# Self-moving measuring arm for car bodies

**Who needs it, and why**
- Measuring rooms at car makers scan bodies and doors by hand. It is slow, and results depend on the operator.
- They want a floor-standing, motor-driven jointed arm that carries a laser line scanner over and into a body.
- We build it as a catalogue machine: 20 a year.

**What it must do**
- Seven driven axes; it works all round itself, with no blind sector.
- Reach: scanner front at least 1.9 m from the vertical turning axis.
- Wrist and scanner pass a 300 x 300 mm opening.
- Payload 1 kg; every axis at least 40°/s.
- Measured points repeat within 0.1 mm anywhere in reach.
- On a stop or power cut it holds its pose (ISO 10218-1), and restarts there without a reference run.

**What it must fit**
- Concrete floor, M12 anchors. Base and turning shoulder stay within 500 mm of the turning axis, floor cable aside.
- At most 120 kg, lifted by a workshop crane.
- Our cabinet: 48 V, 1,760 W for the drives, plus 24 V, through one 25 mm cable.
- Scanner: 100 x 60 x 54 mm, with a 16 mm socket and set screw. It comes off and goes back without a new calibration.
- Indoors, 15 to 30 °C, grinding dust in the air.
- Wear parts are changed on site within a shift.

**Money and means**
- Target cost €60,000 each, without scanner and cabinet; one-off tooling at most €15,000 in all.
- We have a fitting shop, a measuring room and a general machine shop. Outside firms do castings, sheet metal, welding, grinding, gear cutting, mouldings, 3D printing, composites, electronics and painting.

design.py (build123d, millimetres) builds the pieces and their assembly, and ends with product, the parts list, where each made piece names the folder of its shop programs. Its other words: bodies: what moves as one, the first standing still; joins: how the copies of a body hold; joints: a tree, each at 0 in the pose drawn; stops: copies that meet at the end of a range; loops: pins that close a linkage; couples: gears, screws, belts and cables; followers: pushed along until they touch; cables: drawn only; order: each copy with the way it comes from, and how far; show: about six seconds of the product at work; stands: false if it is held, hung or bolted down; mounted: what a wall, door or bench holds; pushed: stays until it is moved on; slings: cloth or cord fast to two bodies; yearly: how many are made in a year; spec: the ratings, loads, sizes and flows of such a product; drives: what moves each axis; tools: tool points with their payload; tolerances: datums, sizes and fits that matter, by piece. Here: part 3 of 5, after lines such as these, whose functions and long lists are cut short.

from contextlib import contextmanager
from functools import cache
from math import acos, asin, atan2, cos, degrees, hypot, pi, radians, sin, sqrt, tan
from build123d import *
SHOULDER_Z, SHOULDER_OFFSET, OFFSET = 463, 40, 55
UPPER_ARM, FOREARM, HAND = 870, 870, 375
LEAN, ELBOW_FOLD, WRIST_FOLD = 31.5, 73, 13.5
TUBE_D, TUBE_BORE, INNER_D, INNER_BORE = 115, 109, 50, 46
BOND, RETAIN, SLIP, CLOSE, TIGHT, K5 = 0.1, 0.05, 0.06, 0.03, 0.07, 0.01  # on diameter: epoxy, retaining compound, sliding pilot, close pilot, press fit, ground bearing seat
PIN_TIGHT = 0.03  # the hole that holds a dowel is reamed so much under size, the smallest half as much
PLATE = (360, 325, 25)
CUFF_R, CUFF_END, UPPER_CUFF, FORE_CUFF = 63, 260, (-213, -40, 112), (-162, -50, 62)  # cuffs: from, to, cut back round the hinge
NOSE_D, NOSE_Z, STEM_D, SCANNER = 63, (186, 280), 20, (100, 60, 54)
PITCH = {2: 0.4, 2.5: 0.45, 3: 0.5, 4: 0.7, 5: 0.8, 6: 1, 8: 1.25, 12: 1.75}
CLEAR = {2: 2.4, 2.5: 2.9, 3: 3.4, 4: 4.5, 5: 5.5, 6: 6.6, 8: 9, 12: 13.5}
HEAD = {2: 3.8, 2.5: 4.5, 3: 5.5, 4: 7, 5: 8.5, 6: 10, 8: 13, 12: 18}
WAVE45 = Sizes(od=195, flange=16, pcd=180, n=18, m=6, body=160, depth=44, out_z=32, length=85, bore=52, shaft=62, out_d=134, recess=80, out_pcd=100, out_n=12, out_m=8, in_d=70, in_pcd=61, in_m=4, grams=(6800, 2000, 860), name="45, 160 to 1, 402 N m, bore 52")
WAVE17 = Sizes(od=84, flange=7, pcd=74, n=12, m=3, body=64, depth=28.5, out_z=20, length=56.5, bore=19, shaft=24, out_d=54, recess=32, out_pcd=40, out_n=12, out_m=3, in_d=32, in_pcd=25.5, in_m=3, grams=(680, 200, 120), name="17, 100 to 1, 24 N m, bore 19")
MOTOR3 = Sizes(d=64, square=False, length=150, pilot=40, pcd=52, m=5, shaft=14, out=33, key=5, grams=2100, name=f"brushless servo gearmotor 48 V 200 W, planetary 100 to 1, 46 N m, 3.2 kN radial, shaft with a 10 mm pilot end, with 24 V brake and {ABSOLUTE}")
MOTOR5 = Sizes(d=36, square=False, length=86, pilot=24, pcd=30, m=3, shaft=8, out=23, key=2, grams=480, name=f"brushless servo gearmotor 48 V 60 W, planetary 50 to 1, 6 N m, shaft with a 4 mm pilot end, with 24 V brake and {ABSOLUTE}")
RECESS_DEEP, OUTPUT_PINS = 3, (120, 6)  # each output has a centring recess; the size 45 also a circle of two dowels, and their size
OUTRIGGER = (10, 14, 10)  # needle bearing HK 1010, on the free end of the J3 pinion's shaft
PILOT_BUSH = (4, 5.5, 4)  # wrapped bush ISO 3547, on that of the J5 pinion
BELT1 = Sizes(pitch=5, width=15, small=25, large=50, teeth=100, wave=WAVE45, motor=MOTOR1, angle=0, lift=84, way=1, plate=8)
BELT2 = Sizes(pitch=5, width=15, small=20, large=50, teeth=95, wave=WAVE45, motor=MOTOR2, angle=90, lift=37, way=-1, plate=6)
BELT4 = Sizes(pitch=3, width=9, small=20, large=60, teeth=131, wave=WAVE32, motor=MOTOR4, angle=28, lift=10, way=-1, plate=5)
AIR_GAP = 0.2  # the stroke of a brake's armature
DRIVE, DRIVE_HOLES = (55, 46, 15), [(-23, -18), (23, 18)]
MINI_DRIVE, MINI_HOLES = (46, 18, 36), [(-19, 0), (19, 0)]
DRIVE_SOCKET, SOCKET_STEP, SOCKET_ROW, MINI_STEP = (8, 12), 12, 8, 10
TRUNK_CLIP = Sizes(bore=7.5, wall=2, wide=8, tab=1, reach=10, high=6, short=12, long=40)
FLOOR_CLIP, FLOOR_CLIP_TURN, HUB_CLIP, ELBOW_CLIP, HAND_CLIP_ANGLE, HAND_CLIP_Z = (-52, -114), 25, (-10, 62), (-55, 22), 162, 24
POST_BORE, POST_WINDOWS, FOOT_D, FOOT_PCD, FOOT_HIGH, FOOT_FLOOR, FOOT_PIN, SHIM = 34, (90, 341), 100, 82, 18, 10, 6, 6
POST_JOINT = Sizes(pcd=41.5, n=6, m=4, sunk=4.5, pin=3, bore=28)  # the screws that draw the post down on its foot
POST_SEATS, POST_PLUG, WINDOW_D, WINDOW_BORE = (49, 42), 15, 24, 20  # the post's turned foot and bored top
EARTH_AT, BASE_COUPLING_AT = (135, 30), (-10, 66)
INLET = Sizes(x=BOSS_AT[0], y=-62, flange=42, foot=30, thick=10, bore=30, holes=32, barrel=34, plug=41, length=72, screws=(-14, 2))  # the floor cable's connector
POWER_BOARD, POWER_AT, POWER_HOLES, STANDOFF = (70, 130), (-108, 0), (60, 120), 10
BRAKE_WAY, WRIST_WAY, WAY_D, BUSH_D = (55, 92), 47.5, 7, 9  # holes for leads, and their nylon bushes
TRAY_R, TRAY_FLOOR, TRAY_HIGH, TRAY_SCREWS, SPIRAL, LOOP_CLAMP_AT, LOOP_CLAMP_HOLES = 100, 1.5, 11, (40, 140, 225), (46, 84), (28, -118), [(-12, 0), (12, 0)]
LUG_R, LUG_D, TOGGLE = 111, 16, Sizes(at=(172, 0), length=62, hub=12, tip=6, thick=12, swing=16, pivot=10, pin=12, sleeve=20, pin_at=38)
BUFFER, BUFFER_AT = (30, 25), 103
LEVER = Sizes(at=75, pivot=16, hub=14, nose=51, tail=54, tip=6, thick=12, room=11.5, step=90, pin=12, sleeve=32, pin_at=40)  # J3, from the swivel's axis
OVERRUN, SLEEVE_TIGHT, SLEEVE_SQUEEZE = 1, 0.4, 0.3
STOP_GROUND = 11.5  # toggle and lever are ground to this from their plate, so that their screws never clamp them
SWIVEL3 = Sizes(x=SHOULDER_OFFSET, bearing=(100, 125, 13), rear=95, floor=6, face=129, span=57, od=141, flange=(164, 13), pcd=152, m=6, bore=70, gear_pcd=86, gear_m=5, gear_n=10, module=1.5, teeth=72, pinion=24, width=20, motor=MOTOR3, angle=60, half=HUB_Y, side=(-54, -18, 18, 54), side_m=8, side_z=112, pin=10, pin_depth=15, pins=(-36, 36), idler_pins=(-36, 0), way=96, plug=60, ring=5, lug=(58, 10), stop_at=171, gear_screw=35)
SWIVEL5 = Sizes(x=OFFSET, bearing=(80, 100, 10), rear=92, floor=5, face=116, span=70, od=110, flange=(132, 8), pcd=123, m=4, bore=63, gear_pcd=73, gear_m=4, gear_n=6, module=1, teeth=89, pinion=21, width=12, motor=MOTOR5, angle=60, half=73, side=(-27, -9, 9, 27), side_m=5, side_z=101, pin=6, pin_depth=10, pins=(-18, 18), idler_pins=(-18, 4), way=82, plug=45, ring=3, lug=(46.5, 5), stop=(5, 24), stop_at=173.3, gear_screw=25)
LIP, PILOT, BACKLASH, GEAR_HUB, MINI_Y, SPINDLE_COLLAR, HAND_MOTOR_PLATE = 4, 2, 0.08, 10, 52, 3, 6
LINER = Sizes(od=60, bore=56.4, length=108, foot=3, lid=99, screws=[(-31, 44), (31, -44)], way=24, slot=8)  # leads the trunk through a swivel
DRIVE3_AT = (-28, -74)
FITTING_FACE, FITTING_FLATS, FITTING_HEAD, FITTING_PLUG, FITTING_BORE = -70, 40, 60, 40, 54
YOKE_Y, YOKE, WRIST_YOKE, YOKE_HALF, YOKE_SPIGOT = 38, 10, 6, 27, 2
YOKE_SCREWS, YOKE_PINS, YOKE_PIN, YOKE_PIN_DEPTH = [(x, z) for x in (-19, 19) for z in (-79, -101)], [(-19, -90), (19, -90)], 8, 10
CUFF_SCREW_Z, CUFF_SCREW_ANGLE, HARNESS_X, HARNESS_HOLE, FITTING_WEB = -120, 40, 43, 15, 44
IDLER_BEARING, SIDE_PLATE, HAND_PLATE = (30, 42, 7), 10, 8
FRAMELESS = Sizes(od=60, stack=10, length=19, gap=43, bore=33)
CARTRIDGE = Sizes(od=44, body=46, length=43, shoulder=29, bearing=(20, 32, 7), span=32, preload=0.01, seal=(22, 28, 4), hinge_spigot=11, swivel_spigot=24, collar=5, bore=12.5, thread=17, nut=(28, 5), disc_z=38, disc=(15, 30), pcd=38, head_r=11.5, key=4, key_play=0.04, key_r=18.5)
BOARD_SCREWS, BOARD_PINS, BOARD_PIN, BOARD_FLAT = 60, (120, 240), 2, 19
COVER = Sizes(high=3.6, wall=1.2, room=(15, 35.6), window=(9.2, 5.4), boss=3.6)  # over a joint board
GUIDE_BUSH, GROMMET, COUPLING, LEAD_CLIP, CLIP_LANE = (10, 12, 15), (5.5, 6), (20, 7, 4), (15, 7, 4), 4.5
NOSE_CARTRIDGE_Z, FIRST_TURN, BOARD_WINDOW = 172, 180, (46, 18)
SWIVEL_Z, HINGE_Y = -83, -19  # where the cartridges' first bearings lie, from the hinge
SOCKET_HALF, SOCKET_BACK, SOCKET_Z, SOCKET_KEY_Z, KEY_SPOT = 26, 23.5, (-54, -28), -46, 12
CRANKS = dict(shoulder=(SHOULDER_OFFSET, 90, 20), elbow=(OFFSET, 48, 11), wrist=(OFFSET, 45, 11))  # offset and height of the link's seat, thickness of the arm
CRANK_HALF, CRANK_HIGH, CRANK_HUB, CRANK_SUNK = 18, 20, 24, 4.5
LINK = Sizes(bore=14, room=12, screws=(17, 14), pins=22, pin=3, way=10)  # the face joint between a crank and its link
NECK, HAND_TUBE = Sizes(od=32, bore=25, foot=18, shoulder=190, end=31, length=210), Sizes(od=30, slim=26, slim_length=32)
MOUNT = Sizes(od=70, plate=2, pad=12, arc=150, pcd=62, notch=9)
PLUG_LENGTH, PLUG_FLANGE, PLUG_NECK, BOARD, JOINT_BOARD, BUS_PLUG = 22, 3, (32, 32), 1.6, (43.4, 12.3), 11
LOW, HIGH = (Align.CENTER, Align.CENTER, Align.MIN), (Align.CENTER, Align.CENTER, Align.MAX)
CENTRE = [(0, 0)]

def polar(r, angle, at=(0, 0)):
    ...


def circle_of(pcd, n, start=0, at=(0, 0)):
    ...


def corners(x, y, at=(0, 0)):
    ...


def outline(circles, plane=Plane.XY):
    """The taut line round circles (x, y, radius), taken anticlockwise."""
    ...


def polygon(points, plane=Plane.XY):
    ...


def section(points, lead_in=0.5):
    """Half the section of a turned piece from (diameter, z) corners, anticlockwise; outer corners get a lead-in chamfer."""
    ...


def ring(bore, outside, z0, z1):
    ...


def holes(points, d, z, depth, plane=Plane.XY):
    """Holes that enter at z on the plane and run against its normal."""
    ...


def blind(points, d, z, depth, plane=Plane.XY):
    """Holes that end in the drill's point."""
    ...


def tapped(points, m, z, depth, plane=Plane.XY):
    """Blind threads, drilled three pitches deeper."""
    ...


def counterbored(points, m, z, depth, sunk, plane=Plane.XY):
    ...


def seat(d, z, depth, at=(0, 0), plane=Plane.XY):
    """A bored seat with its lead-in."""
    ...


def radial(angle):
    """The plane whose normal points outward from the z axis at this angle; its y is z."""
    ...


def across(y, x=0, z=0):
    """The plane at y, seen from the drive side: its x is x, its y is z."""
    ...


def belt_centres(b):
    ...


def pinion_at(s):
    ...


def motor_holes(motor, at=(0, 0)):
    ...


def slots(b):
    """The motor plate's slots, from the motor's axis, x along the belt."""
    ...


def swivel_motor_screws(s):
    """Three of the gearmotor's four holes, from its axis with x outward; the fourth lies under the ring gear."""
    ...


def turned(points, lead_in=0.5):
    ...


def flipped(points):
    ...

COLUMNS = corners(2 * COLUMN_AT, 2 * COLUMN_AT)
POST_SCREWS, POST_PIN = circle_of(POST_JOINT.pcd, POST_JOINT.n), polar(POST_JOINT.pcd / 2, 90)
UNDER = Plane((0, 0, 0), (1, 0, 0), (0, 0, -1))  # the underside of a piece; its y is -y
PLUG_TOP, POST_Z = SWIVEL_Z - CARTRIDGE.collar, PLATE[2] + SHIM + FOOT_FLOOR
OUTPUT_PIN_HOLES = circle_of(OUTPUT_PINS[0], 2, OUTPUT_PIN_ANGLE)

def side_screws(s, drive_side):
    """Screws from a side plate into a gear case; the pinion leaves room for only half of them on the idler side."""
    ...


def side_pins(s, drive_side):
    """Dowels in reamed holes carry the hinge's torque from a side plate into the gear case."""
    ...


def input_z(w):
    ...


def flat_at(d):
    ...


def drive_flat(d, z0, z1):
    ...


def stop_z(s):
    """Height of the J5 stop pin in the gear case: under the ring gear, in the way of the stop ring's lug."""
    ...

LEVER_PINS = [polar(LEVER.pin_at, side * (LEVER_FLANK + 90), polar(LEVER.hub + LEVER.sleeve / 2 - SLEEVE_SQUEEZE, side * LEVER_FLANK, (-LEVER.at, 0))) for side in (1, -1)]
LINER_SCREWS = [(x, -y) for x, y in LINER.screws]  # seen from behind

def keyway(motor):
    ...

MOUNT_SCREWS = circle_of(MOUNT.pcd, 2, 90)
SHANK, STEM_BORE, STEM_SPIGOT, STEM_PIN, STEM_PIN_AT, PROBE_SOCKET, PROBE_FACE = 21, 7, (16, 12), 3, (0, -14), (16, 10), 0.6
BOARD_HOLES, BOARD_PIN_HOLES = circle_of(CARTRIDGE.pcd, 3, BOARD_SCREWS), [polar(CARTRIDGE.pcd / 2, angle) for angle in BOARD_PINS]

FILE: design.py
def joint_cover():
    """Clamps the board on its housing, and closes its hole; only the two bus sockets look through."""
    k, d = COVER, JOINT_BOARD[0]
    with BuildPart() as cover:
        revolve(section([(0, 0), (k.room[0], 0), (k.room[0], k.high - k.wall), (k.room[1], k.high - k.wall), (k.room[1], 0), (d, 0), (d, k.high), (0, k.high)], 0), Axis.Z)
        for spot in BOARD_HOLES:
            extrude(outline([(*spot, 3.4), (2 * spot[0], 2 * spot[1], 3.4)]), k.high, dir=(0, 0, 1))
            extrude(outline([(*spot, 2.4), (2 * spot[0], 2 * spot[1], 2.4)], Plane.XY.offset(k.wall)), k.high, dir=(0, 0, 1), mode=Mode.SUBTRACT)
        Cylinder(d / 2, k.high, align=LOW, mode=Mode.INTERSECT)
        holes(BOARD_HOLES, CLEAR[2.5], k.high, k.high)
        with Locations([(0, side * BUS_PLUG) for side in (1, -1)]):
            Box(*k.window, k.high, align=LOW, mode=Mode.SUBTRACT)
        with Locations((BOARD_FLAT, 0, 0)):
            Box(d, d, k.high, align=(Align.MIN, Align.CENTER, Align.MIN), mode=Mode.SUBTRACT)
    return cover.part


def make_swivel_cover():
    """Holds the bush that takes the leads past disc and read heads, deep into the shaft."""
    with BuildPart() as cover:
        add(joint_cover())
        holes(CENTRE, GUIDE_BUSH[1] + BOND, COVER.high, COVER.high)
    return cover.part


def make_hinge_cover():
    """The leads are clamped on its boss, on the hinge's axis, so that they bend and are never pulled."""
    with BuildPart() as cover:
        add(joint_cover())
        Cylinder(JOINT_BOARD[1] / 2 - 0.3, COVER.boss, align=HIGH)
        holes(CENTRE, 2.3, COVER.high, COVER.high + COVER.boss - 1)
    return cover.part


def make_power_board():
    with BuildPart() as board:
        Box(*POWER_BOARD, BOARD, align=LOW)
        holes(corners(*POWER_HOLES), 3.2, BOARD, BOARD)
    return board.part


def socket(offset):
    """Joins a swivel's cartridge to that of the next hinge."""
    h, (mouth, floor) = SOCKET_HALF, SOCKET_Z
    with BuildPart() as block:
        extrude(outline([(0, 0, h), (offset - h + 4, mouth + 4, 4), (offset + h - 4, mouth + 4, 4), (offset + h - 4, floor + 3, 4)], Plane.XY.offset(-h)), h + SOCKET_BACK, dir=(0, 0, 1))
        holes(CENTRE, CARTRIDGE.od, h, 2 * h)
        seat(CARTRIDGE.body, SOCKET_BACK, SOCKET_BACK + HINGE_Y + CARTRIDGE.shoulder)
        if offset == OFFSET:  # open at the top, where the swivel's board lifts out
            seat(CARTRIDGE.od, 0, h - mouth, (offset, 0), across(mouth))
            holes([(offset, floor - 1)], 10, h, 2 * h)  # cable way
            holes([(SOCKET_KEY_Z, 0)], CARTRIDGE.key - PIN_TIGHT, offset + h, h / 2, Plane.YZ)
        else:  # the board slides out through a window, and a key reaches its screws from above
            middle = SWIVEL_Z + CARTRIDGE.length + BOARD_WINDOW[1] / 2
            seat(CARTRIDGE.od, 0, middle - mouth, (offset, 0), across(mouth))
            with BuildSketch():
                with Locations((offset, middle)):
                    SlotOverall(*BOARD_WINDOW)
            extrude(amount=h, both=True, mode=Mode.SUBTRACT)
            holes(circle_of(CARTRIDGE.pcd, 3, BOARD_SCREWS + FIRST_TURN, (offset, 0)), CLEAR[4], 0, h - middle, across(middle))
            holes([(-SOCKET_KEY_Z, 0)], KEY_SPOT, 2 * h - offset, h, radial(FIRST_TURN))
            holes([(-SOCKET_KEY_Z, 0)], CARTRIDGE.key - PIN_TIGHT, h - offset, h / 2, radial(FIRST_TURN))
    return block.part


def make_shoulder_socket():
    return socket(SHOULDER_OFFSET)


def make_hinge_socket():
    return socket(OFFSET)


LINK_SCREWS, LINK_PINS = corners(*LINK.screws), circle_of(LINK.pins, 2)


def crank(name):
    """Joins a hinge's shaft to the next link. Four screws draw that onto its seat, on a dowel and a diamond pin, so the measuring arm comes apart here."""
    offset, top, thick = CRANKS[name]
    half, arm = CRANK_HALF, CARTRIDGE.collar - HINGE_Y
    block = [(x, y, 2) for x, y in corners(2 * half - 4, CRANK_HIGH - 4, (offset, top - CRANK_HIGH / 2))]
    face = Plane((offset, top, 0), (-1, 0, 0), (0, 1, 0))
    with BuildPart() as lever:
        extrude(outline([(0, 0, CRANK_HUB), block[3], block[0], (offset - 2 * half, top - 8, 8)], Plane.XY.offset(arm)), thick, dir=(0, 0, 1))
        extrude(outline(block, Plane.XY.offset(-half)), half + arm, dir=(0, 0, 1))
        holes(CENTRE, CARTRIDGE.bearing[0], arm + thick, thick)
        counterbored(LINK_SCREWS, 4, 0, CRANK_HIGH, CRANK_SUNK, across(top - CRANK_HIGH, offset))
        blind(LINK_PINS, LINK.pin - PIN_TIGHT, 0, 4.5, face)
        holes(CENTRE, LINK.room, 0, CRANK_HIGH - CRANK_SUNK, face)  # the leads enter from the side
        holes([(offset, CRANK_HIGH / 2 - top)], LINK.way, half, half, UNDER)
    return lever.part


def make_shoulder_crank():
    return crank("shoulder")


def make_elbow_crank():
    return crank("elbow")


def make_wrist_crank():
    return crank("wrist")


def plug(bore, d=CARTRIDGE.bearing[0], length=PLUG_LENGTH, neck=()):
    top = [(neck[0], 0), neck, (d, neck[1])] if neck else [(d, 0)]
    return turned([(d, -PLUG_FLANGE - length), (bore - BOND, -PLUG_FLANGE - length), (bore - BOND, -PLUG_FLANGE), (INNER_D, -PLUG_FLANGE), (INNER_D, 0), *top])


def make_neck_plug():
    return plug(INNER_BORE, NECK.end)


def make_tube_plug():
    """Its neck leaves the inner arm room to float in the tube fitting."""
    return plug(INNER_BORE, neck=PLUG_NECK)


def make_post_plug():
    return plug(POST_SEATS[1], length=POST_PLUG)


HAND_LINK = NOSE_CARTRIDGE_Z - CARTRIDGE.collar - CRANKS["wrist"][1]


def link_tube(od, far_end):
    """Thick-walled tube with turned ends; the first stands on its crank."""
    with BuildPart() as tube:
        revolve(section([(LINK.bore, 0), (od, 0), *far_end], 0), Axis.Z)
        tapped(LINK_SCREWS, 4, 0, 11, UNDER)
        blind(LINK_PINS, LINK.pin, 0, 5, UNDER)
    return tube.part


def make_hand_link():
    """Slim where it passes the ring gear."""
    t, d, deep = HAND_TUBE, CARTRIDGE.bearing[0], HAND_LINK - CARTRIDGE.swivel_spigot - 1
    waist = HAND_LINK - t.slim_length
    return link_tube(t.od, [(t.od, waist - 2), (t.slim, waist), (t.slim, HAND_LINK), (d + 1, HAND_LINK), (d, HAND_LINK - 0.5), (d, deep), (LINK.bore, deep)])


NECK_DRILLED = NECK.foot + (NECK.bore - LINK.bore) / 2 * tan(radians(20))


def make_neck():
    """Takes an inner tube through a swivel, and leaves room there for the harness. Steel, drilled out above its foot."""
    n, d = NECK, NECK.end - SLIP
    return link_tube(n.od, [(n.od, n.shoulder), (d, n.shoulder), (d, n.length - 0.5), (d - 1, n.length), (n.bore, n.length), (n.bore, NECK_DRILLED), (LINK.bore, n.foot)])

# ================================================================ Bought parts, to their catalogue sizes
def screw(kind, m, length):
    key, head = {2: 1.5, 2.5: 2, 3: 2.5, 4: 3, 5: 4, 6: 5, 8: 6, 12: 10}[m], HEAD[m]
    with BuildPart() as bolt:
        tip = [(0, -length), (0.8 * m, -length), (m, 0.1 * m - length)]
        top, key, rest = {"ISO4762": (m, key, [(m, 0), (head, 0), (head, 0.9 * m), (head - 0.2 * m, m), (0, m)]),
                          "ISO7380": (0.55 * m, 2 * m / 3, [(m, 0), (1.75 * m, 0), (1.75 * m, 0.1 * m), (1.4 * m, 0.38 * m), (0.9 * m, 0.55 * m), (0, 0.55 * m)]),
                          "ISO10642": (0, 0.625 * m, [(m, -0.62 * m), (2.24 * m, 0), (0, 0)]),
                          "ISO4026": (0, m / 2, [(m, 0), (0, 0)])}[kind]
        revolve(section(tip + rest, 0), Axis.Z)
        with BuildSketch(Plane.XY.offset(top)):
            RegularPolygon(key / 2, 6, major_radius=False)
        extrude(amount=-0.45 * m, mode=Mode.SUBTRACT)
    return bolt.part


def hexagon(flats, length, m, stud=0):
    """A nut, or a stand-off with a stud below."""
    with BuildPart() as part:
        with BuildSketch():
            RegularPolygon(flats / 2, 6, major_radius=False)
        extrude(amount=length)
        holes(CENTRE, m, length, 2.5 * m if stud else length)
        if stud:
            Cylinder(m / 2, stud, align=HIGH)
    return part.part


def dowel(d, length, pull=0):
    """ISO 8734, or ISO 8735 with a thread to pull it by."""
    with BuildPart() as pin:
        revolve(section(ring(0, d, -length, 0), d / 10), Axis.Z)
        if pull:
            holes(CENTRE, pull, 0, 1.5 * pull)
    return pin.part


def diamond_pin(d, length):
    """Its standing half is relieved to two lands, which bear along y only."""
    with BuildPart() as pin:
        revolve(section(ring(0, d - CLOSE, -length, 0), d / 10), Axis.Z)
        with BuildSketch():
            Polygon((0.4 * d, 0), (0, 0.8 * d), (-0.4 * d, 0), (0, -0.8 * d))
        extrude(amount=-length, mode=Mode.INTERSECT)
        revolve(section(ring(0, d, -length, -length / 2), d / 10), Axis.Z)
    return pin.part


def shoulder_screw():
    """ISO 7379; its shoulder seats on z = 0."""
    d, long = TOGGLE.pivot - 0.03, TOGGLE.thick + 0.25
    with BuildPart() as bolt:
        revolve(section([(0, -13), (8, -13), (8, 0), (d, 0), (d, long), (16, long), (16, long + 7), (0, long + 7)]), Axis.Z)
        with BuildSketch(Plane.XY.offset(long + 7)):
            RegularPolygon(2.5, 6, major_radius=False)
        extrude(amount=-4, mode=Mode.SUBTRACT)
    return bolt.part


def buffer():
    d, high = BUFFER
    return turned([(0, -14), (8, -14), (8, 0), (d, 0), (d, high), (0, high)], 1)


def mount_pad():
    m = MOUNT
    with BuildPart() as pad:
        revolve(Rot(0, 0, -m.arc / 2) * section(ring(FITTING_BORE, m.od, 0, m.pad), 0), Axis.Z, m.arc)
    return pad.part


def shaft_seal():
    d, od, wide = CARTRIDGE.seal
    return turned([(d, 0.5), (od - 2, 0.5), (od - 2, 0), (od + TIGHT, 0), (od + TIGHT, wide), (od - 2, wide), (od - 2, 1.5), (d, 1.5)], 0)


def lock_nut():
    """DIN 981; its narrow face lies on z = 0."""
    d, (od, high) = CARTRIDGE.thread, CARTRIDGE.nut
    with BuildPart() as nut:
        revolve(section([(d, 0), (od - 4, 0), (od, 1.2), (od, high), (d, high)], 0), Axis.Z)
        with PolarLocations(od / 2, 4):
            Box(4, 4, high, align=LOW, mode=Mode.SUBTRACT)
    return nut.part


def grommet():
    """Its outer face lies on z = 0."""
    return turned(ring(GROMMET[0], LINK.way + SLEEVE_TIGHT, -GROMMET[1], 0))


def lead_coupling():
    with BuildPart() as pair:
        Box(*COUPLING, align=LOW)
    return pair.part


def lead_clip():
    with BuildPart() as clip:
        Box(*LEAD_CLIP, align=LOW)
        with Locations((-CLIP_LANE, 0, 0), (CLIP_LANE, 0, 0)):
            Box(3, LEAD_CLIP[1], 3, align=LOW, mode=Mode.SUBTRACT)
        holes(CENTRE, 3.1, LEAD_CLIP[2], LEAD_CLIP[2])
    return clip.part


def tapping_screw():
    with BuildPart() as bolt:
        revolve(section([(0, -9.5), (0.6, -9.5), (2.9, -7.2), (2.9, 0), (5.5, 0), (5.5, 1.4), (3.6, 2.4), (0, 2.4)], 0), Axis.Z)
        with PolarLocations(0, 2, angular_range=180), Locations((0, 0, 2.4)):
            Box(2.8, 0.7, 1.4, align=HIGH, mode=Mode.SUBTRACT)
    return bolt.part


def flared_bush(outside, bore, length, flange):
    """Its flange lies on z = 0; both mouths are rounded."""
    with BuildPart() as liner:
        revolve(section([(bore, -length), (outside + SLEEVE_TIGHT, -length), (outside + SLEEVE_TIGHT, 0), (outside + 2 * flange, 0), (outside + 2 * flange, 3), (bore, 3)] if flange else ring(bore, outside - BOND, -length, 0), 0), Axis.Z)
        fillet(liner.edges().filter_by(GeomType.CIRCLE).group_by(SortBy.RADIUS)[0], 1.5)
    return liner.part


def stop_sleeve(pin, outside, length):
    return turned(ring(pin - SLEEVE_TIGHT, outside, 0, length))


def probe_socket():
    d, long = PROBE_SOCKET
    return turned([(0, -long), (d - BOND, -long), (d - BOND, 0), (STEM_D - 1, 0), (STEM_D - 1, PROBE_FACE), (0, PROBE_FACE)], 0)


def loop_clamp():
    with BuildPart() as clamp:
        Box(32, 10, 14, align=LOW)
        with Locations((0, 0, TRAY_FLOOR)):
            Box(12, 10, 9.5, align=LOW, mode=Mode.SUBTRACT)
        holes(LOOP_CLAMP_HOLES, CLEAR[3], 14, 14)
    return clamp.part


def trunk_clip():
    """Its tab lies on z = 0, and the cable runs along y."""
    k = TRUNK_CLIP
    with BuildPart() as clip:
        extrude(outline([(0, 0, k.wide / 2), (k.reach, -k.wide / 2, 0), (k.reach, k.wide / 2, 0)]), k.tab, dir=(0, 0, 1))
        with Locations(across(0, k.reach, k.high)):
            Cylinder(k.bore / 2 + k.wall, k.wide)
            Cylinder(k.bore / 2, k.wide, mode=Mode.SUBTRACT)
        holes(CENTRE, CLEAR[3], k.tab, k.tab)
    return clip.part


def earth_lug():
    with BuildPart() as lug:
        extrude(outline([(0, 0, 5), (-2.5, -16, 0), (2.5, -16, 0)]), 1, dir=(0, 0, 1))
        with Locations(across(-9, 0, 2.8)):
            Cylinder(2.3, 7, align=LOW)
        holes([(0, 2.8)], 3, 0, 6, across(-16))
        holes(CENTRE, 5.3, 1, 1)
    return lug.part


def bearing_ring(sizes, outer):
    d, od, wide = sizes
    mid, ball = (d + od) / 2, (od - d) / 4
    if outer:
        return turned([(mid + 0.7 * ball, 0), (od, 0), (od, wide), (mid + 0.7 * ball, wide), (mid + 0.7 * ball, (wide + ball) / 2), (mid + ball, wide / 2), (mid + 0.7 * ball, (wide - ball) / 2)], 0.3)
    return turned([(d, 0), (mid - 0.7 * ball, 0), (mid - 0.7 * ball, (wide - ball) / 2), (mid + 0.7 * ball - 0.04, (wide - ball) / 2), (mid + ball - 0.04, wide / 2), (mid + 0.7 * ball - 0.04, (wide + ball) / 2), (mid - 0.7 * ball, (wide + ball) / 2), (mid - 0.7 * ball, wide), (d, wide)], 0.3)


def wave_housing(w):
    with BuildPart() as case:
        revolve(section([(w.shaft + 0.9, -w.depth), (w.body, -w.depth), (w.body, 0), (w.od, 0), (w.od, w.flange), (w.body, w.flange), (w.body, w.out_z - 1), (w.out_d + 0.9, w.out_z - 1), (w.out_d + 0.9, 2), (w.shaft + 0.9, 2)], 0.8), Axis.Z)
        holes(circle_of(w.pcd, w.n), CLEAR[w.m], w.flange, w.flange)
    return case.part


def wave_output(w):
    with BuildPart() as disc:
        revolve(section(ring(w.shaft + 0.9, w.out_d, 2.3, w.out_z)), Axis.Z)
        holes(circle_of(w.out_pcd, w.out_n), w.out_m, w.out_z, 1.5 * w.out_m + 1)
        seat(w.recess, w.out_z, RECESS_DEEP)
        if w is WAVE45:
            holes(OUTPUT_PIN_HOLES, OUTPUT_PINS[1], w.out_z, 9)
    return disc.part


def wave_input(w):
    low = -input_z(w)
    with BuildPart() as shaft:
        revolve(section([(w.bore, low), (w.in_d, low), (w.in_d, -w.depth - 0.4), (w.shaft, -w.depth - 0.4), (w.shaft, w.out_z + 1), (w.bore, w.out_z + 1)], 0.3), Axis.Z)
        holes(circle_of(w.in_pcd, 6), w.in_m, -low, 6.5, UNDER)
    return shaft.part


def motor_case(motor):
    """Flange, stator, then brake and encoder under their covers."""
    d, length = motor.d, motor.length
    with BuildPart() as case:
        for z0, z1, less in ((0, 0.62, 0), (0.62, 0.63, 1.5), (0.63, 0.84, 0), (0.84, 1, 4)):
            with BuildSketch(Plane.XY.offset(-z0 * length)):
                RectangleRounded(d - less, d - less, d / 10) if motor.square else Circle((d - less) / 2)
            extrude(amount=(z0 - z1) * length)
        Cylinder((motor.pilot - SLIP) / 2, 2.5, align=LOW)
        holes(CENTRE, motor.shaft + 0.06, 2.5, 22.5)
        holes(motor_holes(motor), motor.m, 0, 2 * motor.m + 1)
    return case.part


def motor_shaft(motor):
    with BuildPart() as shaft:
        revolve(section(ring(0, motor.shaft - 0.02, -19.9, motor.out)), Axis.Z)
        if motor is MOTOR3:
            revolve(section(ring(0, OUTRIGGER[0] - 0.02, motor.out - 1, motor.out + OUTRIGGER[2] + 0.5)), Axis.Z)
        if motor is MOTOR5:
            revolve(section(ring(0, PILOT_BUSH[0] - CLOSE, motor.out - 1, motor.out + PILOT_BUSH[2] + 1.3), 0.3), Axis.Z)
        if motor.key:
            with Locations((0, 0, motor.out - 1)):
                Box(keyway(motor) - 0.1, motor.key - 0.02, 0.6 * motor.out, align=(Align.MIN, Align.CENTER, Align.MAX))
        else:
            drive_flat(motor.shaft, 4, motor.out)
    return shaft.part


def pulley(b, large):
    """An HTD pulley, its face on z = 0; a groove lies on +x. The large one has no outer flange, so the belt slides on."""
    teeth, p, wide = b.large if large else b.small, b.pitch, b.width + 5
    od, w = teeth * p / pi - 0.23 * p, b.wave
    bore, flange = (w.bore if large else b.motor.shaft), od + p
    hub = [(w.in_d + SLIP, 0), (w.in_d + SLIP, -3), (w.in_d + 5, -3), (w.in_d + 5, 0)] if large else [(bore, -8), (bore + 12, -8), (bore + 12, 0)]
    with BuildPart() as wheel:
        rim = [(od, wide)] if large else [(od, wide - 1.5), (flange, wide - 1.5), (flange, wide)]
        revolve(section([(bore, 0)] * large + hub + [(flange, 0), (flange, 1.5), (od, 1.5), *rim, (bore, wide)], 0), Axis.Z)
        with BuildSketch(Plane.XY.offset(1.5)):
            with PolarLocations(od / 2, teeth):
                Polygon((0.3, 0.4 * p), (-0.43 * p, 0.22 * p), (-0.43 * p, -0.22 * p), (0.3, -0.4 * p), align=None)
        extrude(amount=wide if large else wide - 3, mode=Mode.SUBTRACT)
        if large:
            holes(circle_of(w.in_pcd, 6), CLEAR[w.in_m], wide, wide)
        else:
            holes([(0, -4)], 4, bore / 2 + 6, 7, radial(0))
    return wheel.part


def belt_way(b):
    """Pitch radii, slant of the runs and their length."""
    r1, r2 = b.large * b.pitch / (2 * pi), b.small * b.pitch / (2 * pi)
    slant = asin((r1 - r2) / belt_centres(b))
    return r1, r2, degrees(slant), belt_centres(b) * cos(slant)


def belt(b):
    (r1, r2, slant, run), c, p = belt_way(b), belt_centres(b), b.pitch
    wrap = r2 * radians(180 - 2 * slant)

    def point(s, out):
        if s < run:
            return polar(s, -slant, polar(r1 + out, 90 - slant))
        if s < run + wrap:
            return polar(r2 + out, 90 - slant - degrees((s - run) / r2), (c, 0))
        if s < 2 * run + wrap:
            return polar(s - run - wrap, 180 + slant, polar(r2 + out, slant - 90, (c, 0)))
        return polar(r1 + out, slant - 90 - degrees((s - 2 * run - wrap) / r1))

    tooth = [(-0.33, -0.105), (-0.17, -0.5), (0.17, -0.5), (0.33, -0.105)]
    with BuildPart() as loop:
        extrude(outline([(0, 0, r1 + 0.23 * p), (c, 0, r2 + 0.23 * p)]), b.width / 2, both=True)
        extrude(polygon([point((k + 0.5 + u) * p, v * p) for k in range(b.teeth) for u, v in tooth]), b.width, both=True, mode=Mode.SUBTRACT)
    return loop.part


def brake_body(b):
    armature = b.flange + b.disc + AIR_GAP
    with BuildPart() as body:
        revolve(section([(b.hub + 2, 0), (b.d, 0), (b.d, b.length), (b.hub + 0.1, b.length), (b.hub + 0.1, armature), (b.pcd - 9, armature), (b.pcd - 9, b.flange), (b.hub + 2, b.flange)]), Axis.Z)
        holes(circle_of(b.pcd, 3, 90), CLEAR[b.m], b.length, b.length)
    return body.part


def brake_disc(b):
    """Friction disc and hub, with a flat in the bore."""
    low = b.flange + AIR_GAP / 2
    with BuildPart() as disc:
        revolve(section([(0, low), (b.pcd - 10, low), (b.pcd - 10, low + b.disc), (b.hub, low + b.disc), (b.hub, b.flange + b.hub_length), (0, b.flange + b.hub_length)], 0), Axis.Z)
        with BuildSketch():
            Circle(b.bore / 2)
            with Locations((b.bore / 2 - b.bore / 12 + 0.02, 0)):
                Rectangle(b.bore, 2 * b.bore, align=(Align.MIN, Align.CENTER), mode=Mode.SUBTRACT)
        extrude(amount=b.length, mode=Mode.SUBTRACT)
    return disc.part


def frameless_stator():
    f, low = FRAMELESS, (FRAMELESS.length - FRAMELESS.stack) / 2
    return turned([(f.gap + 1, 0), (f.od - 3.6, 0), (f.od - 3.6, low), (f.od, low), (f.od, low + f.stack), (f.od - 3.6, low + f.stack), (f.od - 3.6, f.length), (f.gap + 1, f.length), (f.gap + 1, low + f.stack), (f.gap, low + f.stack), (f.gap, low), (f.gap + 1, low)], 0)


def servo_drive(size, ears):
    """A potted drive on its heat plate, with keyed sockets."""
    with BuildPart() as drive:
        Box(size[0], size[1], 3, align=LOW)
        Box(size[0] - 16, size[1], size[2], align=LOW)
        pitch, rows = (SOCKET_STEP, (-SOCKET_ROW, SOCKET_ROW)) if size is DRIVE else (MINI_STEP, (0,))
        with Locations([(k * pitch, y, size[2]) for k in (-1, 0, 1) for y in rows]):
            Box(*DRIVE_SOCKET, 5, align=HIGH, mode=Mode.SUBTRACT)
        holes(ears, CLEAR[3], 3, 3)
    return drive.part


def read_head():
    """The cut corner marks pin 1; +x points away from the disc's axis."""
    with BuildPart() as head:
        Box(5, 5, 2, align=HIGH)
        chamfer(head.edges().filter_by(Axis.Z).sort_by_distance((5, -5, 0))[0], 1)
    return head.part


def inlet_socket():
    k = INLET
    with BuildPart() as socket:
        revolve(section([(0, -16), (k.bore - 0.2, -16), (k.bore - 0.2, 3), (k.barrel, 3), (k.barrel, 19), (0, 19)]), Axis.Z)
        Box(k.flange, k.flange, 3, align=LOW)
        holes(corners(k.holes, k.holes), CLEAR[3], 3, 3)
    return socket.part


def inlet_plug():
    """Coupling ring, back shell and cable gland."""
    k = INLET
    return turned([(k.barrel, 8), (k.plug, 8), (k.plug, 30), (k.barrel, 30), (k.barrel, k.length - 14), (k.plug - 3, k.length - 14), (k.plug - 3, k.length), (0, k.length), (0, 19), (k.barrel, 19)], 1)


SCANNER_SCREW_Z = 8


def scanner():
    high, wide, deep = SCANNER
    with BuildPart() as case:
        with BuildSketch(across(wide / 2)):
            Polygon((-43, 0), (high - 43, 5), (high - 43, deep - 8), (-18, deep), (-43, deep - 3), align=None)
        extrude(amount=wide)
        fillet(case.edges(), 9)
        with Locations((0, 0, 0)):
            Cylinder(13, 4, align=LOW)
        holes(CENTRE, STEM_SPIGOT[0], 0, STEM_SPIGOT[1] + 2, UNDER)
        holes([(0, SCANNER_SCREW_Z)], 5, wide / 2, wide / 2, radial(270))
    return case.part


# ================================================================ Where each copy sits, what it moves with, and the order in which they go in
# Metal threads, the preload nuts too, get medium thread locker, but for the stem's set screws; the open gears are greased.
PLACES, BODIES, JOINS, ORDER = {}, {}, [], []
JOINTS, COUPLES, LOOPS, DRIVES, SLINGS, STOPS, BOUGHT = [], [], [], [], [], [], {}
steps = [ORDER]
TURN_OVER = Rot(180, 0, 0)

BASE = Pos()
TURRET = Pos(-SHOULDER_OFFSET, 0, SHOULDER_Z)
SHOULDER = TURRET * Rot(0, -LEAN, 0)
UPPER = SHOULDER * Pos(SHOULDER_OFFSET - OFFSET, 0, UPPER_ARM)  # the upper arm's end, on the elbow axis
ELBOW = UPPER * Rot(0, -ELBOW_FOLD, 0)
FORE = ELBOW * Pos(2 * OFFSET, 0, FOREARM) * Rot(0, 0, 180)
WRIST = FORE * Rot(0, -WRIST_FOLD, 0)


def near(frame, y, x=0, z=0):
    return frame * across(y, x, z).location


def far(frame, y, x=0, z=0):
    return frame * Plane((x, y, z), (-1, 0, 0), (0, 1, 0)).location


def point(frame, x=0, y=0, z=0):
    return [round(v, 3) for v in (frame * Pos(x, y, z)).position]


def way(frame, x=0, y=0, z=1):
    return [round(v, 6) for v in (frame * Pos(x, y, z)).position - frame.position]


def at(frame, points, z=0):
    return [frame * Pos(x, y, z) for x, y in points]


def copies(piece, places, body):
    names = []
    for place in places if isinstance(places, list) else [places]:
        PLACES.setdefault(piece, []).append(place)
        names.append(f"{piece}-{len(PLACES[piece])}")
    BODIES.setdefault(body, []).extend(names)
    return names


def step(names, coming=None, travel=150):
    steps[-1].append({"put": names, "from": coming, "travel": travel} if coming and steps[-1] else {"put": names})


def put(piece, places, body, coming=None, travel=150, **joins):
    """One step; a join is given as glue=copy, press=copy or snap=copy."""
    names = copies(piece, places, body)
    step(names, coming, travel)
    JOINS.extend([name, other, kind] for kind, other in joins.items() for name in names)
    return names[0]


@contextmanager
def aside(name, coming, travel=250):
    steps.append([])
    yield
    inner = steps.pop()
    steps[-1].append({"group": name, "steps": inner})
    step([f"@{name}"], coming, travel)


def screws(m, length, frame, points, z, body, kind="ISO4762", well=0):
    """Their heads bear at z of the frame, their tips point down it."""
    name = f"{dict(ISO4762='Screw', ISO7380='Button screw', ISO10642='Countersunk screw', ISO4026='Set screw')[kind]} M{m}x{length}"
    BOUGHT[name] = {"bought": f"{kind} M{m}x{length}"}
    return put(name, at(frame, points, z), body, way(frame), length + well + 1)


def threads(m, points, z0, z1):
    return [{"male": False, "d": m, "pitch": PITCH[m], "from": [round(x, 3), round(y, 3), z0], "to": [round(x, 3), round(y, 3), z1]} for x, y in points]


def buy(piece, sold_as, material, finish, grams, **more):
    BOUGHT[piece] = {"bought": sold_as, "material": material, "finish": finish, "grams": grams, **more}
    return piece


def dowels(d, length, frame, points, z, body, into, pull=0):
    """Their heads lie at z of the frame; they are pressed into one piece and slide in the other."""
    thread = {"threads": threads(pull, CENTRE, 0, -1.5 * pull)} if pull else {}
    name = buy(f"Dowel {d}x{length}", f"hardened dowel pin ISO {8735 if pull else 8734} {d} m6 x {length}", "bearing steel", "ground steel", round(0.0062 * d * d * length, 1), **thread)
    return put(name, at(frame, points, z), body, way(frame), length + 1, press=into)


def side_plate(s, face, drive_side, thick, length, body, case, sunk=0):
    """Screws and dowels from a side plate into its gear case."""
    seen = list if drive_side else flipped
    screws(s.side_m, length, face, seen(side_screws(s, drive_side)), thick - sunk, body)
    dowels(s.pin, thick + s.pin_depth, face, seen(side_pins(s, drive_side)), thick, body, f"{case}-1")


def hinge(name, on, moves, frame, limits=None):
    held = {f"J{k}": 0 for k in range(1, 8) if f"J{k}" != name}  # while one axis runs, the controller holds the others
    JOINTS.append({"name": name, "type": "hinge", "on": on, "moves": moves, "at": point(frame), "axis": way(frame), **({"range": list(limits), "after": held} if limits else {})})


def bearing(sizes, place, outer_body, inner_body, coming):
    d, od, wide = sizes
    name, grams = f"Bearing {d}x{od}", {20: 18, 30: 25, 50: 51, 60: 103, 80: 152, 100: 306}[d]
    kind = {20: "angular contact 25 degrees, 71804 P4, universally matched, mounted back to back", 80: "angular contact 25 degrees, sealed, mounted back to back", 100: "angular contact 25 degrees, sealed, mounted back to back"}.get(d, "radial, sealed")
    for part in ("outer", "inner"):
        BOUGHT[f"{name} {part} ring"] = {"bought": f"thin section bearing {d} x {od} x {wide}, {kind}", "material": "bearing steel", "finish": "ground steel", "grams": grams / 2}
    rings = copies(f"{name} outer ring", place, outer_body) + copies(f"{name} inner ring", place, inner_body)
    step(rings, coming)
    return rings


def reducer(w, face, joint, fixed, output, turn=0):
    """A strain wave unit, screwed to the plate that lies on z = 0 of face; its input points up that frame."""
    size, place = w.name.split(",")[0], face * TURN_OVER
    sold_as, low = f"strain wave reducer, hollow unit {w.name}", -input_z(w)
    parts = copies(buy(f"Reducer {size} housing", sold_as, "alloy steel", "grey steel", w.grams[0]), place, fixed)
    parts += copies(buy(f"Reducer {size} output", sold_as, "bearing steel", "bright steel", w.grams[1], threads=threads(w.out_m, circle_of(w.out_pcd, w.out_n), w.out_z, w.out_z - 1.5 * w.out_m - 1)), place, output)
    parts += copies(buy(f"Reducer {size} input", sold_as, "alloy steel", "bright steel", w.grams[2], threads=threads(w.in_m, circle_of(w.in_pcd, 6), low, low + 6.5)), face * Rot(0, 0, turn) * TURN_OVER, f"{joint} input")
    step(parts, way(place))
    screws(w.m, {6: 30, 5: 20, 3: 14}[w.m], place, circle_of(w.pcd, w.n), w.flange, fixed)
    hinge(f"{joint} input", fixed, f"{joint} input", face)
    sense = 1 if joint == "J2" else -1
    COUPLES.append({"follows": f"{joint} input", "drive": joint, "ratio": -sense * (100 if w is WAVE17 else 160), "between": [parts[2], parts[1]], "unit": True})
    return parts


def motor(m, joint, place, turn, body, coming=None):
    shaft = round(0.006 * m.shaft ** 2 * (m.out + 20))
    case = buy(f"{joint} motor", m.name, "aluminium", "black paint", m.grams - shaft, threads=threads(m.m, motor_holes(m), 0, -2 * m.m - 1))
    parts = copies(case, place, body) + copies(buy(f"{joint} motor shaft", m.name, "steel", "bright steel", shaft), place * Rot(0, 0, turn), f"{joint} motor")
    step(parts, coming)
    hinge(f"{joint} motor", body, f"{joint} motor", place)
    return parts


def drive(joint, by, rated, peak, speed, brake=True):
    """Torques at the joint: the lesser of what the motor gives after losses and what the gearing bears."""
    DRIVES.append({"joint": joint, "by": by, "rated": rated, "peak": peak, "speed": speed, "brake": brake})


def pulley_turns(b):
    """How far the two pulleys stand turned, with the belt's teeth in their grooves."""
    r1, r2, slant, run = belt_way(b)
    return b.angle + 90 - slant + 180 / b.large, 90 - slant - degrees((b.pitch / 2 - run) % b.pitch / r2)


def htd(b, teeth):
    return f"timing pulley HTD {b.pitch}M, {teeth} teeth, {b.width} mm belt"


def large_pulley(b, joint, face, stub=None):
    w, wide, flange = b.wave, b.width + 5, 5 if stub else 0
    place = face * Rot(0, 0, pulley_turns(b)[0]) * Pos(0, 0, input_z(w))
    name = put(buy(f"Pulley {b.pitch}M {b.large}", f"{htd(b, b.large)}, plate type, one flange, bore {w.bore}", "aluminium", "aluminium", 130 if b.pitch == 5 else 60), place, f"{joint} input", way(face))
    held = put(stub, place * Pos(0, 0, wide), f"{joint} input", way(face)) if stub else None
    screws(w.in_m, {20: 25, 14: 20}[wide] + flange, place, circle_of(w.in_pcd, 6), wide + flange, f"{joint} input")
    return name, held


def belt_drive(b, joint, face, body, plate, thick, large):
    """Motor, pulley and slotted plate go on together; then the belt. The arm is propped while a brake is off."""
    m, wide, low, turn = b.motor, b.width + 5, input_z(b.wave), pulley_turns(b)[1]
    line = face * Rot(0, 0, b.angle) * Pos(belt_centres(b), 0, 0)
    flange = line * Pos(0, 0, b.lift) * (TURN_OVER if b.way > 0 else Pos())
    wheel = line * Rot(0, 0, turn) * (Pos(0, 0, low + wide) * TURN_OVER if b.way > 0 else Pos(0, 0, low))
    under = b.lift - b.plate * (b.way > 0)
    if under > thick:
        put(buy(f"Spacer {under - thick}", f"aluminium spacer 12 x 6.4 x {under - thick}", "aluminium", "aluminium", round(0.22 * (under - thick))), at(line, slots(b), thick), body, way(face))
    with aside(f"{joint} motor", way(face) if b.way < 0 else way(line, 1, 0, 0), 200):
        by = motor(m, joint, flange, -b.way * turn, body)
        small = put(buy(f"Pulley {b.pitch}M {b.small}", f"{htd(b, b.small)}, bore {m.shaft}", "aluminium", "aluminium", 3 * b.width, threads=[{"male": False, "d": 4, "pitch": 0.7, "from": [m.shaft / 2 + 6, 0, -4], "to": [m.shaft / 2, 0, -4]}]), wheel, f"{joint} motor", way(flange))
        screws(4, 6, wheel * radial(0).location, [(0, -4)], flat_at(m.shaft) + 6, f"{joint} motor", "ISO4026")
        put(plate, flange, body, way(flange))
        screws(m.m, b.plate + {5: 8, 6: 10, 4: 7}[m.m], flange, motor_holes(m), b.plate, body)
    screws(4 if b is BELT4 else 6, {BELT1: 80, BELT2: 35, BELT4: 12}[b], line, slots(b), under + b.plate, body)
    sold_as = f"timing belt round-tooth {b.pitch} mm, {b.width} wide, endless, {b.pitch * b.teeth} long, {b.teeth} teeth"
    loop = copies(buy(f"{joint} belt", sold_as, "rubber", "black rubber", round(b.width * b.pitch * b.pitch * b.teeth / 1500), flexible=True), face * Rot(0, 0, b.angle) * Pos(0, 0, low + wide / 2), body)
    steps[-1].append({"put": loop, "in_place": "wound"})  # with the motor slid in, it is hooked over the small pulley and slid onto the large one
    COUPLES.append({"follows": f"{joint} motor", "drive": f"{joint} input", "between": [small, large], "belt": loop[0]})
    return by


def brake(b, joint, place, turn, body, shaft, length):
    parts = copies(buy(f"{joint} brake", b.name, "steel", "zinc steel", b.grams[0]), place, body) + copies(buy(f"{joint} brake disc", b.name, "steel", "dark grey steel", b.grams[1]), place * Rot(0, 0, turn), f"{joint} input")
    step(parts, way(place))
    JOINS.append([parts[1], shaft, "glue"])  # only its hub is bonded; the disc slides on the hub's spline
    screws(b.m, length, place, circle_of(b.pcd, 3, 90), b.length, body)
    return parts[0]


def stand_offs(m, length, frame, points, z, body, grams, piece=None):
    """Their studs go in at z of the frame."""
    name = buy(piece or f"Stand-off M{m}", f"hexagon stand-off M{m} x {length}, male and female", "steel", "zinc steel", grams, threads=threads(m, CENTRE, length, length - 2.5 * m) + [{**threads(m, CENTRE, 0, -2 * m)[0], "male": True}])
    put(name, at(frame, points, z), body, way(frame), length + 2 * m)


def clip_post(foot, length, body):
    """Gives the frame in the middle of the clip; the trunk runs along its y."""
    k, top = TRUNK_CLIP, foot * Pos(0, 0, length)
    stand_offs(3, length, foot, CENTRE, 0, body, round(0.2 * length, 1), f"Stand-off M3x{length}")
    put(buy("Trunk clip", f"rubber-lined P-clip cable clamp, {k.wide} wide, grips {k.bore}, for M3", "steel", "zinc steel", 2), top, body, way(foot), 10)
    screws(3, 6, top, CENTRE, k.tab, body)
    return top * Pos(k.reach, 0, k.high)


def sleeve(pin, outside, length, place, body, on):
    name = buy(f"Stop sleeve {outside}", f"polyurethane spring sleeve 90 Shore A, {pin} x {outside} x {length}", "TPU", "#b5541c plastic", round(0.00094 * (outside ** 2 - pin ** 2) * length, 1))
    return put(name, place, body, way(place), length + 1, press=on)


def hinge_buffers(s, spots, inside, body):
    """Two buffers on the inner side of a drive plate; the yoke's edges land on them."""
    d, long = s.spacer
    for spot in flipped(spots):
        put(buy(f"Stop spacer {d}", f"steel spacer {d} x {s.m + 0.4} x {long}", "steel", "zinc steel", round(0.0062 * (d * d - s.m * s.m) * long)), inside * Pos(*spot), body, way(inside), 40)
        yield sleeve(HEAD[s.m], s.sleeve, s.m, inside * Pos(*spot, long), body, screws(s.m, s.screw, inside, [spot], long, body))


def window_bush(z, post):
    place = radial(180).location * Pos(0, z, INNER_D / 2)
    put(buy("Window bush", f"split rubber cable bush {WINDOW_D} x {WINDOW_BORE} x 10, flanged, with rounded mouths", "rubber", "black rubber", 2), place, "base", way(place), 12, press=post)


def bush(place, length, body, plate):
    put(buy(f"Cable bush {length}", f"nylon cable bush {BUSH_D} x {WAY_D} x {length}", "PA6", "black plastic", round(0.028 * length, 1)), place, body, way(place), 30, glue=plate)


def servo(place, body, small=False):
    piece = buy("Small servo drive", "servo drive module 48 V 6 A, CANopen, safe torque off, brake output", "aluminium", "dark grey paint", 35) if small else buy("Servo drive", "servo drive module 48 V 25 A 50 A peak, CANopen, safe torque off, brake output", "aluminium", "dark grey paint", 70)
    put(piece, place, body, way(place), 50)
    screws(3, 8, place, MINI_HOLES if small else DRIVE_HOLES, 3, body)


def lead_grommet(place, body, holder):
    """Grips the bus and the scanner's lead, so that no pull or twist reaches a plug."""
    put(buy("Lead grommet", f"split rubber cable grommet {LINK.way} x {GROMMET[0]} x {GROMMET[1]}", "rubber", "black rubber", 0.4), place, body, way(place), 8, press=holder)


def coupling(place, body, holder):
    put(buy("Lead coupling", "shielded in-line connector pair, 6 poles, 24 V 1 A, keyed and latching, plug 7 x 4", "plastic", "black plastic", 1.5), place, body, way(place), 10, glue=holder)


COVER_TOP = CARTRIDGE.length + BOARD + COVER.high


def cartridge(number, place, on, moves, coming):
    """A measuring joint: its shaft belongs to the link before it, its housing to the one after, or the other way round."""
    c, up, wide = CARTRIDGE, way(place), CARTRIDGE.bearing[2]
    inside, outside = (on, moves) if number % 2 else (moves, on)
    with aside(f"cartridge {number}", coming, 80):
        shaft = put("Swivel shaft" if number % 2 else "Hinge shaft", place, inside)
        first = bearing(c.bearing, place, outside, inside, up)
        put("Cartridge inner spacer", place * Pos(0, 0, wide), inside, up)
        put("Cartridge outer spacer", place * Pos(0, 0, wide), outside, up)
        second = bearing(c.bearing, place * Pos(0, 0, c.span - wide), outside, inside, up)
        nut_thread = {"male": False, "d": c.thread, "pitch": 1, "from": [0, 0, 0], "to": [0, 0, c.nut[1]]}
        put(buy("Preload nut", f"slotted round nut DIN 981 KM 3, M{c.thread} x 1", "steel", "blackened steel", 12, threads=[nut_thread]), place * Pos(0, 0, c.span), inside, up, 20)
        put(buy("Grating disc", f"glass encoder disc {c.disc[1]} x {c.disc[0]}, reflective, 4096 lines and an absolute code track", "glass", "chrome", 2), place * Pos(0, 0, c.disc_z), inside, up, glue=shaft)
        housing = put("Cartridge housing", place, outside, way(place, z=-1))
        JOINS.extend(join for outer, inner in (first, second) for join in ([outer, housing, "glue"], [inner, shaft, "press"]))
        put(buy("Cartridge seal", "single-lip sealing ring G {} x {} x {}, low friction".format(*c.seal), "rubber NBR", "black rubber", 1.8), place * Pos(0, 0, -c.seal[2]), outside, way(place, z=-1), 40, press=housing)
        dowels(BOARD_PIN, 6, place, BOARD_PIN_HOLES, c.length + BOARD, outside, housing)
        with aside(f"joint board {number}", up, 30):
            board = put("Joint board", place * Pos(0, 0, c.length), outside)
            heads = [place * Rot(0, 0, turn) * Pos(c.head_r, 0, c.length) for turn in (0, 180)]  # half a turn apart, so that their mean is free of the disc's eccentricity
            put(buy("Read head", "reflective optical absolute encoder read head 5 V, 24 bit, SPI", "plastic", "black plastic", 0.2), heads, outside, way(place, z=-1), 10, solder=board)
        cover, top = put("Swivel cover" if number % 2 else "Hinge cover", place * Pos(0, 0, c.length + BOARD), outside, up, 20), place * Pos(0, 0, COVER_TOP)
        screws(2.5, 8, place, BOARD_HOLES, c.length + BOARD + COVER.wall, outside)
        if number % 2:
            lead_grommet(top, outside, put(buy("Guide bush", "plain polymer bush {} x {} x {}".format(*GUIDE_BUSH), "PA6", "dark grey plastic", 0.7), top, outside, up, 20, glue=cover))
        else:
            put(buy("Lead clip", "twin cable clip for two leads of 2.5 to 3, one screw", "PA6", "black plastic", 0.4), top * Rot(0, 0, 90), outside, up, 10)
            BOUGHT["Tapping screw"] = {"bought": "TAPPING 2.9x9.5"}
            put("Tapping screw", top * Pos(0, 0, LEAD_CLIP[2]), outside, up, 12)
    return shaft, housing


def mount(number, place, body):
    # The inner joints follow whatever the exoskeleton sags, but for a sideways shift with the upper arm upright or elbow or wrist straight: scans keep 10 degrees off these.
    m, name = MOUNT, buy("Mount pad", f"microcellular polyurethane sheet {MOUNT.pad} thick, 520 kg/m3, E 1.47 and G 0.35 MPa, cut to shape", "foam", "#d9c9a0 foam", 4.1)
    with aside(f"mount {number}", way(place), 60):
        holder = put("Mount ring", place, body)
        put(name, [place * Rot(0, 0, turn) * Pos(0, 0, m.plate) for turn in (0, 180)], body, way(place), 30, glue=holder)
        pads, flange = BODIES[body][-2:], put("Mount flange", place * Pos(0, 0, m.plate + m.pad), body, way(place), 30)
    JOINS.extend([other, flange, "glue"] for other in pads + [f"Cartridge housing-{number}"])
    screws(3, 8, place, MOUNT_SCREWS, m.plate, body)


KEY_TIP = CARTRIDGE.key_r + 1  # the pins stay off the keyway's floor


def link_screws(axis, name, body):
    screws(4, 25, axis * TURN_OVER, LINK_SCREWS, CRANK_HIGH - CRANK_SUNK - CRANKS[name][1], body)
    ORDER[-1] = {"put": ORDER[-1]["put"], "path": [way(axis, z=-30), way(axis, 120, 0, 0)]}  # in from the back, between the side plates


def inner_hinge(number, frame, next_frame, piece, name, swivel_housing_copy, on, moves):
    """Double socket, hinge cartridge and crank."""
    with aside(f"socket {number}", way(frame), 100):
        block = put(piece, near(frame, 0), on)
        key = frame * (Pos(SHOULDER_OFFSET, 0, 0) * radial(FIRST_TURN).location if number == 2 else Pos(OFFSET, 0, 0) * radial(0).location)
        dowels(CARTRIDGE.key, 6, key, [(0, SOCKET_KEY_Z)], KEY_TIP + 6, on, block)
        place = far(frame, HINGE_Y) * Rot(0, 0, -90)
        shaft, housing = cartridge(number, place, on, moves, way(frame, 0, -1, 0))
        coupling(place * Pos(COUPLING[0] / 2 + 8, -CLIP_LANE, COVER_TOP), on, f"Hinge cover-{number // 2}")
    JOINS.extend([[block, swivel_housing_copy, "glue"], [block, housing, "glue"]])
    hinge(f"inner {number}", on, moves, near(frame, 0))
    offset, top, _ = CRANKS[name]
    lever = put(f"{name.title()} crank", near(next_frame, 0), moves, way(frame, 0, -1, 0), 30, glue=shaft)
    dowels(LINK.pin, 8, next_frame * Pos(offset, 0, 0), LINK_PINS[:1], top + 4, moves, lever)
    put(buy("Diamond pin", f"hardened diamond locating pin, shank {LINK.pin} m6, head {LINK.pin - CLOSE}, 8 long", "bearing steel", "ground steel", 0.4),
        at(next_frame * Pos(offset, 0, 0), LINK_PINS[1:], top + 4), moves, way(next_frame), 9, press=lever)
    lead_grommet(far(next_frame, CRANK_HALF, offset, top - CRANK_HIGH / 2), moves, lever)


def gears(s, joint, place, gear, body, shaft):
    """The pinion goes on its motor's keyed shaft."""
    wheel = put(f"{gear} pinion", place * Rot(0, 0, 180 + 180 / s.pinion), f"{joint} motor", way(place), 60, glue=shaft)
    COUPLES.append({"follows": f"{joint} motor", "drive": joint, "ratio": -s.teeth / s.pinion, "between": [wheel, f"{gear} ring gear-1"]})


def stop_lever(rear, body, case):
    k, under = LEVER, rear * TURN_OVER
    out, down = STOP_GROUND - k.room, way(under)
    dowels(k.pivot, 32, under, [(-k.at, 0)], out + 0.2, body, case, 8)
    lever = put("Stop lever", rear * Pos(-k.at, 0, -out), body, down, 20)
    put(buy("Lever washer", "large washer ISO 7093 M8", "steel", "zinc steel", 6), under * Pos(-k.at, 0, out + 0.2), body, down, 10)
    screws(8, 12, under, [(-k.at, 0)], out + 2.2, body, "ISO7380")
    for spot in LEVER_PINS:
        sleeve(k.pin, k.sleeve, k.thick, under * Pos(*spot, -k.room), body, dowels(k.pin, 30, under, [spot], k.thick - k.room, body, case))
    return lever

def swivel(s, joint, frame, name, fixed, turning):
    """Gear case with its motor, and the housing with bearings, spindle and ring gear."""
    axis, (_, _, wide) = frame * Pos(s.x, 0, 0), s.bearing
    up, down, turned_to = way(axis), way(axis, z=-1), axis * Rot(0, 0, s.angle)
    with aside(f"{joint} swivel", up):
        case = put(f"{name} gear case", axis * Pos(0, 0, s.rear), fixed)
        pin = stop_lever(axis * Pos(0, 0, s.rear), fixed, case) if s is SWIVEL3 else dowels(*s.stop, axis * radial(180).location, [(0, s.rear + stop_z(s))], s.way / 2 + 1 + s.stop[1], fixed, case)
        flange = axis * Pos(*pinion_at(s), s.rear) * Rot(0, 0, s.angle)
        by = motor(s.motor, joint, flange * Rot(0, 0, 45), 135 + 180 / s.pinion, fixed, down)
        screws(s.motor.m, s.floor + {5: 10, 3: 5}[s.motor.m], flange, swivel_motor_screws(s), s.floor, fixed)
        gears(s, joint, flange * Pos(0, 0, s.face - PILOT - s.width + 0.5 - s.rear), name, fixed, by[1])
        if s is SWIVEL3:
            servo(axis * Pos(*DRIVE3_AT, s.rear) * TURN_OVER, fixed)
        with aside(f"{joint} spindle", up, 60):
            housing = put(f"{name} housing", axis * Pos(0, 0, s.face), fixed)
            if s is SWIVEL3:
                put(buy("Needle bearing", "drawn cup needle bearing HK 1010", "bearing steel", "bright steel", 4), axis * Pos(*pinion_at(s), s.face + 0.3), fixed, down, 15, press=housing)
            else:
                put(buy("Pilot bush", "wrapped plain bush ISO 3547 {} x {} x {}, steel-backed, PTFE-lined".format(*PILOT_BUSH), "bronze", "bronze", 0.3), axis * Pos(*pinion_at(s), s.face), fixed, down, 15, press=housing)
            front = bearing(s.bearing, axis * Pos(0, 0, s.face + s.span - wide), fixed, turning, down)
            put(f"{name} spacer", axis * Pos(0, 0, s.face - PILOT + wide), fixed, down)
            rear = bearing(s.bearing, axis * Pos(0, 0, s.face - PILOT), fixed, turning, down)
            shaft = put(f"{name} spindle", turned_to * Pos(0, 0, s.face - PILOT), turning, up)
            JOINS.extend(join for outer, inner in (front, rear) for join in ([outer, housing, "glue"], [inner, shaft, "glue"]))
            gear = turned_to * Pos(0, 0, s.face - PILOT - s.width)
            put(f"{name} ring gear", gear, turning, down)
            lug = put(f"{name} stop ring", axis * Pos(0, 0, s.face - PILOT - s.width - s.ring), turning, down)
            screws(s.gear_m, s.gear_screw, gear * TURN_OVER, circle_of(s.gear_pcd, s.gear_n), s.ring, turning)
        screws(s.m, s.flange[1] + 2 * s.m, axis, circle_of(s.pcd, 6, 30), s.face + s.flange[1], fixed)
        put("Swivel liner", axis * Pos(0, 0, s.rear - LINER.foot), fixed, down)
        screws(3, 8, axis * TURN_OVER, LINER_SCREWS, LINER.foot - s.rear, fixed)
        clip = clip_post(axis * Pos(*ELBOW_CLIP, s.rear) * TURN_OVER, TRUNK_CLIP.long, fixed) if s is SWIVEL5 else None
    hinge(joint, fixed, turning, axis * Pos(0, 0, s.face + s.span / 2), (-170, 170))
    STOPS.extend({"joint": joint, "at": side * s.stop_at, "between": [lug, pin]} for side in (1, -1))
    return by, shaft, clip


OUTER_START = SWIVEL3.face + SWIVEL3.span + LIP + 1 + SPINDLE_COLLAR
OUTER_LENGTH = UPPER_ARM + FITTING_FACE - FITTING_HEAD - OUTER_START
INNER_LENGTH = {name: UPPER_ARM + PLUG_TOP - PLUG_NECK[1] - 2 * PLUG_FLANGE - CRANKS[key][1] - NECK.shoulder for name, key in (("Inner upper tube", "shoulder"), ("Inner forearm tube", "elbow"))}


def tubes(number, axis, end, piece, crank_name, shaft, inner, outer):
    """Both tubes of a link. The inner one is bonded to length on the bench, and comes out again through the fitting."""
    up, tip, root = way(axis), end * Pos(OFFSET, 0, 0), axis * Pos(0, 0, CRANKS[crank_name][1])
    length = INNER_LENGTH[piece]
    with aside(f"outer tube {number}", up, 100):
        skin = put(buy("Outer tube", f"carbon fibre tube {TUBE_D} x {TUBE_BORE}, cut to {OUTER_LENGTH}, painted", "carbon fibre", GREY, round(1.63 * OUTER_LENGTH)), axis * Pos(0, 0, OUTER_START), outer)
        fitting = put("Tube fitting", tip * Pos(0, 0, FITTING_FACE), outer, up, glue=skin)
    JOINS.append([skin, shaft, "glue"])
    put(buy("Trunk bush", f"split nylon cable bush {HARNESS_HOLE} x 9 x {FITTING_WEB}, with rounded mouths", "PA6", "black plastic", 6), tip * Pos(-HARNESS_X, 0, FITTING_FACE), outer, up, 50, glue=fitting)
    with aside(f"inner link {number}", up, UPPER_ARM):
        neck = put("Neck", root, inner)
        bung = put("Neck plug", root * Pos(0, 0, NECK.shoulder) * TURN_OVER, inner, up, glue=neck)
        core = put(buy(piece, f"carbon fibre tube {INNER_D} x {INNER_BORE}, cut to {length}", "carbon fibre", "black plastic", round(0.47 * length)), root * Pos(0, 0, NECK.shoulder + PLUG_FLANGE), inner, up, glue=bung)
        bung = put("Tube plug", tip * Pos(0, 0, PLUG_TOP - PLUG_NECK[1]), inner, up, glue=core)
        pin, housing = cartridge(number, tip * Pos(0, 0, SWIVEL_Z), inner, outer, up)
    link_screws(axis, crank_name, inner)
    mount(number, tip * Pos(0, 0, FITTING_FACE), outer)
    JOINS.append([pin, bung, "glue"])
    LOOPS.append({"between": [inner, outer], "at": point(tip, z=SWIVEL_Z + CARTRIDGE.span / 2), "axis": up})
    return housing


def yoke_fixing(frame, side, thick, body):
    place = near(frame, -YOKE_Y, OFFSET) if side < 0 else far(frame, YOKE_Y, OFFSET)
    screws(6, thick + 10, place, YOKE_SCREWS, thick, body, "ISO7380")
    dowels(YOKE_PIN, thick + YOKE_PIN_DEPTH, place, YOKE_PINS, thick, body, f"Tube fitting-{len(PLACES['Tube fitting'])}")


def idler_yoke(frame, body, other):
    """Its bearing floats on the trunnion; the reducer's crossed roller locates the hinge."""
    with aside(f"idler yoke on {body}", way(frame, 0, 1, 0), 100):
        plate = put("Idler yoke", far(frame, YOKE_Y), body)
        rings = bearing(IDLER_BEARING, far(frame, YOKE_Y + YOKE - IDLER_BEARING[2]), body, other, way(frame, 0, 1, 0))
    yoke_fixing(frame, 1, YOKE, body)
    JOINS.append([rings[0], plate, "glue"])


def cuffs(name, frame, side, body):
    for half, sign, angle in (("outer", 1, CUFF_SCREW_ANGLE), ("inner", -1, 180 - CUFF_SCREW_ANGLE)):
        put(f"{name} cuff {half}", frame, body, way(frame, sign, 0, 0), 80)
        screws(4, 12, frame * Pos(OFFSET, 0, 0) * radial(side * angle).location, [(0, CUFF_SCREW_Z)], CUFF_R - 0.5, body, "ISO10642")


def bands(frame, body, other, **ends):
    for name, holders in ends.items():
        name = name.replace("_", " ")
        cloth = copies(buy(name, "pleated way cover, polyurethane-coated fabric 0.3 thick, with hook-and-loop ends", "fabric", "#55565a fabric", 80 if "Shoulder" in name else 20), frame, body)
        steps[-1].append({"put": cloth, "in_place": "opened"})
        SLINGS.append([cloth[0], body, other])
        JOINS.extend([cloth[0], f"{holder}-1", "glue"] for holder in holders)


ORANGE, GREY, UP = "#f26a0f paint", "#cfcfcb paint", [0, 0, 1]

# ---- Base
put("Base plate", BASE, "base")
put("Column", at(BASE, COLUMNS, PLATE[2]), "base", UP)
screws(12, 30, BASE * TURN_OVER, COLUMNS, -13, "base")
top = Pos(0, 0, PLATE[2])
put("Post shim", top, "base", UP)
with aside("post", UP, 30):
    foot = put("Post foot", top * Pos(0, 0, SHIM), "base")
    dowels(POST_JOINT.pin, 8, BASE, [POST_PIN], POST_Z + 4, "base", foot)
    post = put("Post", Pos(0, 0, POST_Z), "base", UP, 20)
    screws(POST_JOINT.m, 14, top * TURN_OVER, POST_SCREWS, -SHIM - POST_JOINT.sunk, "base")
screws(8, 30, top, circle_of(FOOT_PCD, 4, 45), SHIM + 10, "base")
dowels(FOOT_PIN, 28, top, circle_of(FOOT_PCD, 2), SHIM + 10, "base", foot, 4)
window_bush(POST_WINDOWS[0], post)
put(buy("Earth lug", "crimp ring terminal M5 for 2.5 mm2", "copper", "tin", 2), top * Pos(*EARTH_AT), "base", UP, 20)
screws(5, 10, top, [EARTH_AT], 1, "base")
stand_offs(3, STANDOFF, top, corners(*POWER_HOLES, POWER_AT), 0, "base", 2)
put("Power board", top * Pos(*POWER_AT, STANDOFF), "base", UP, 20)
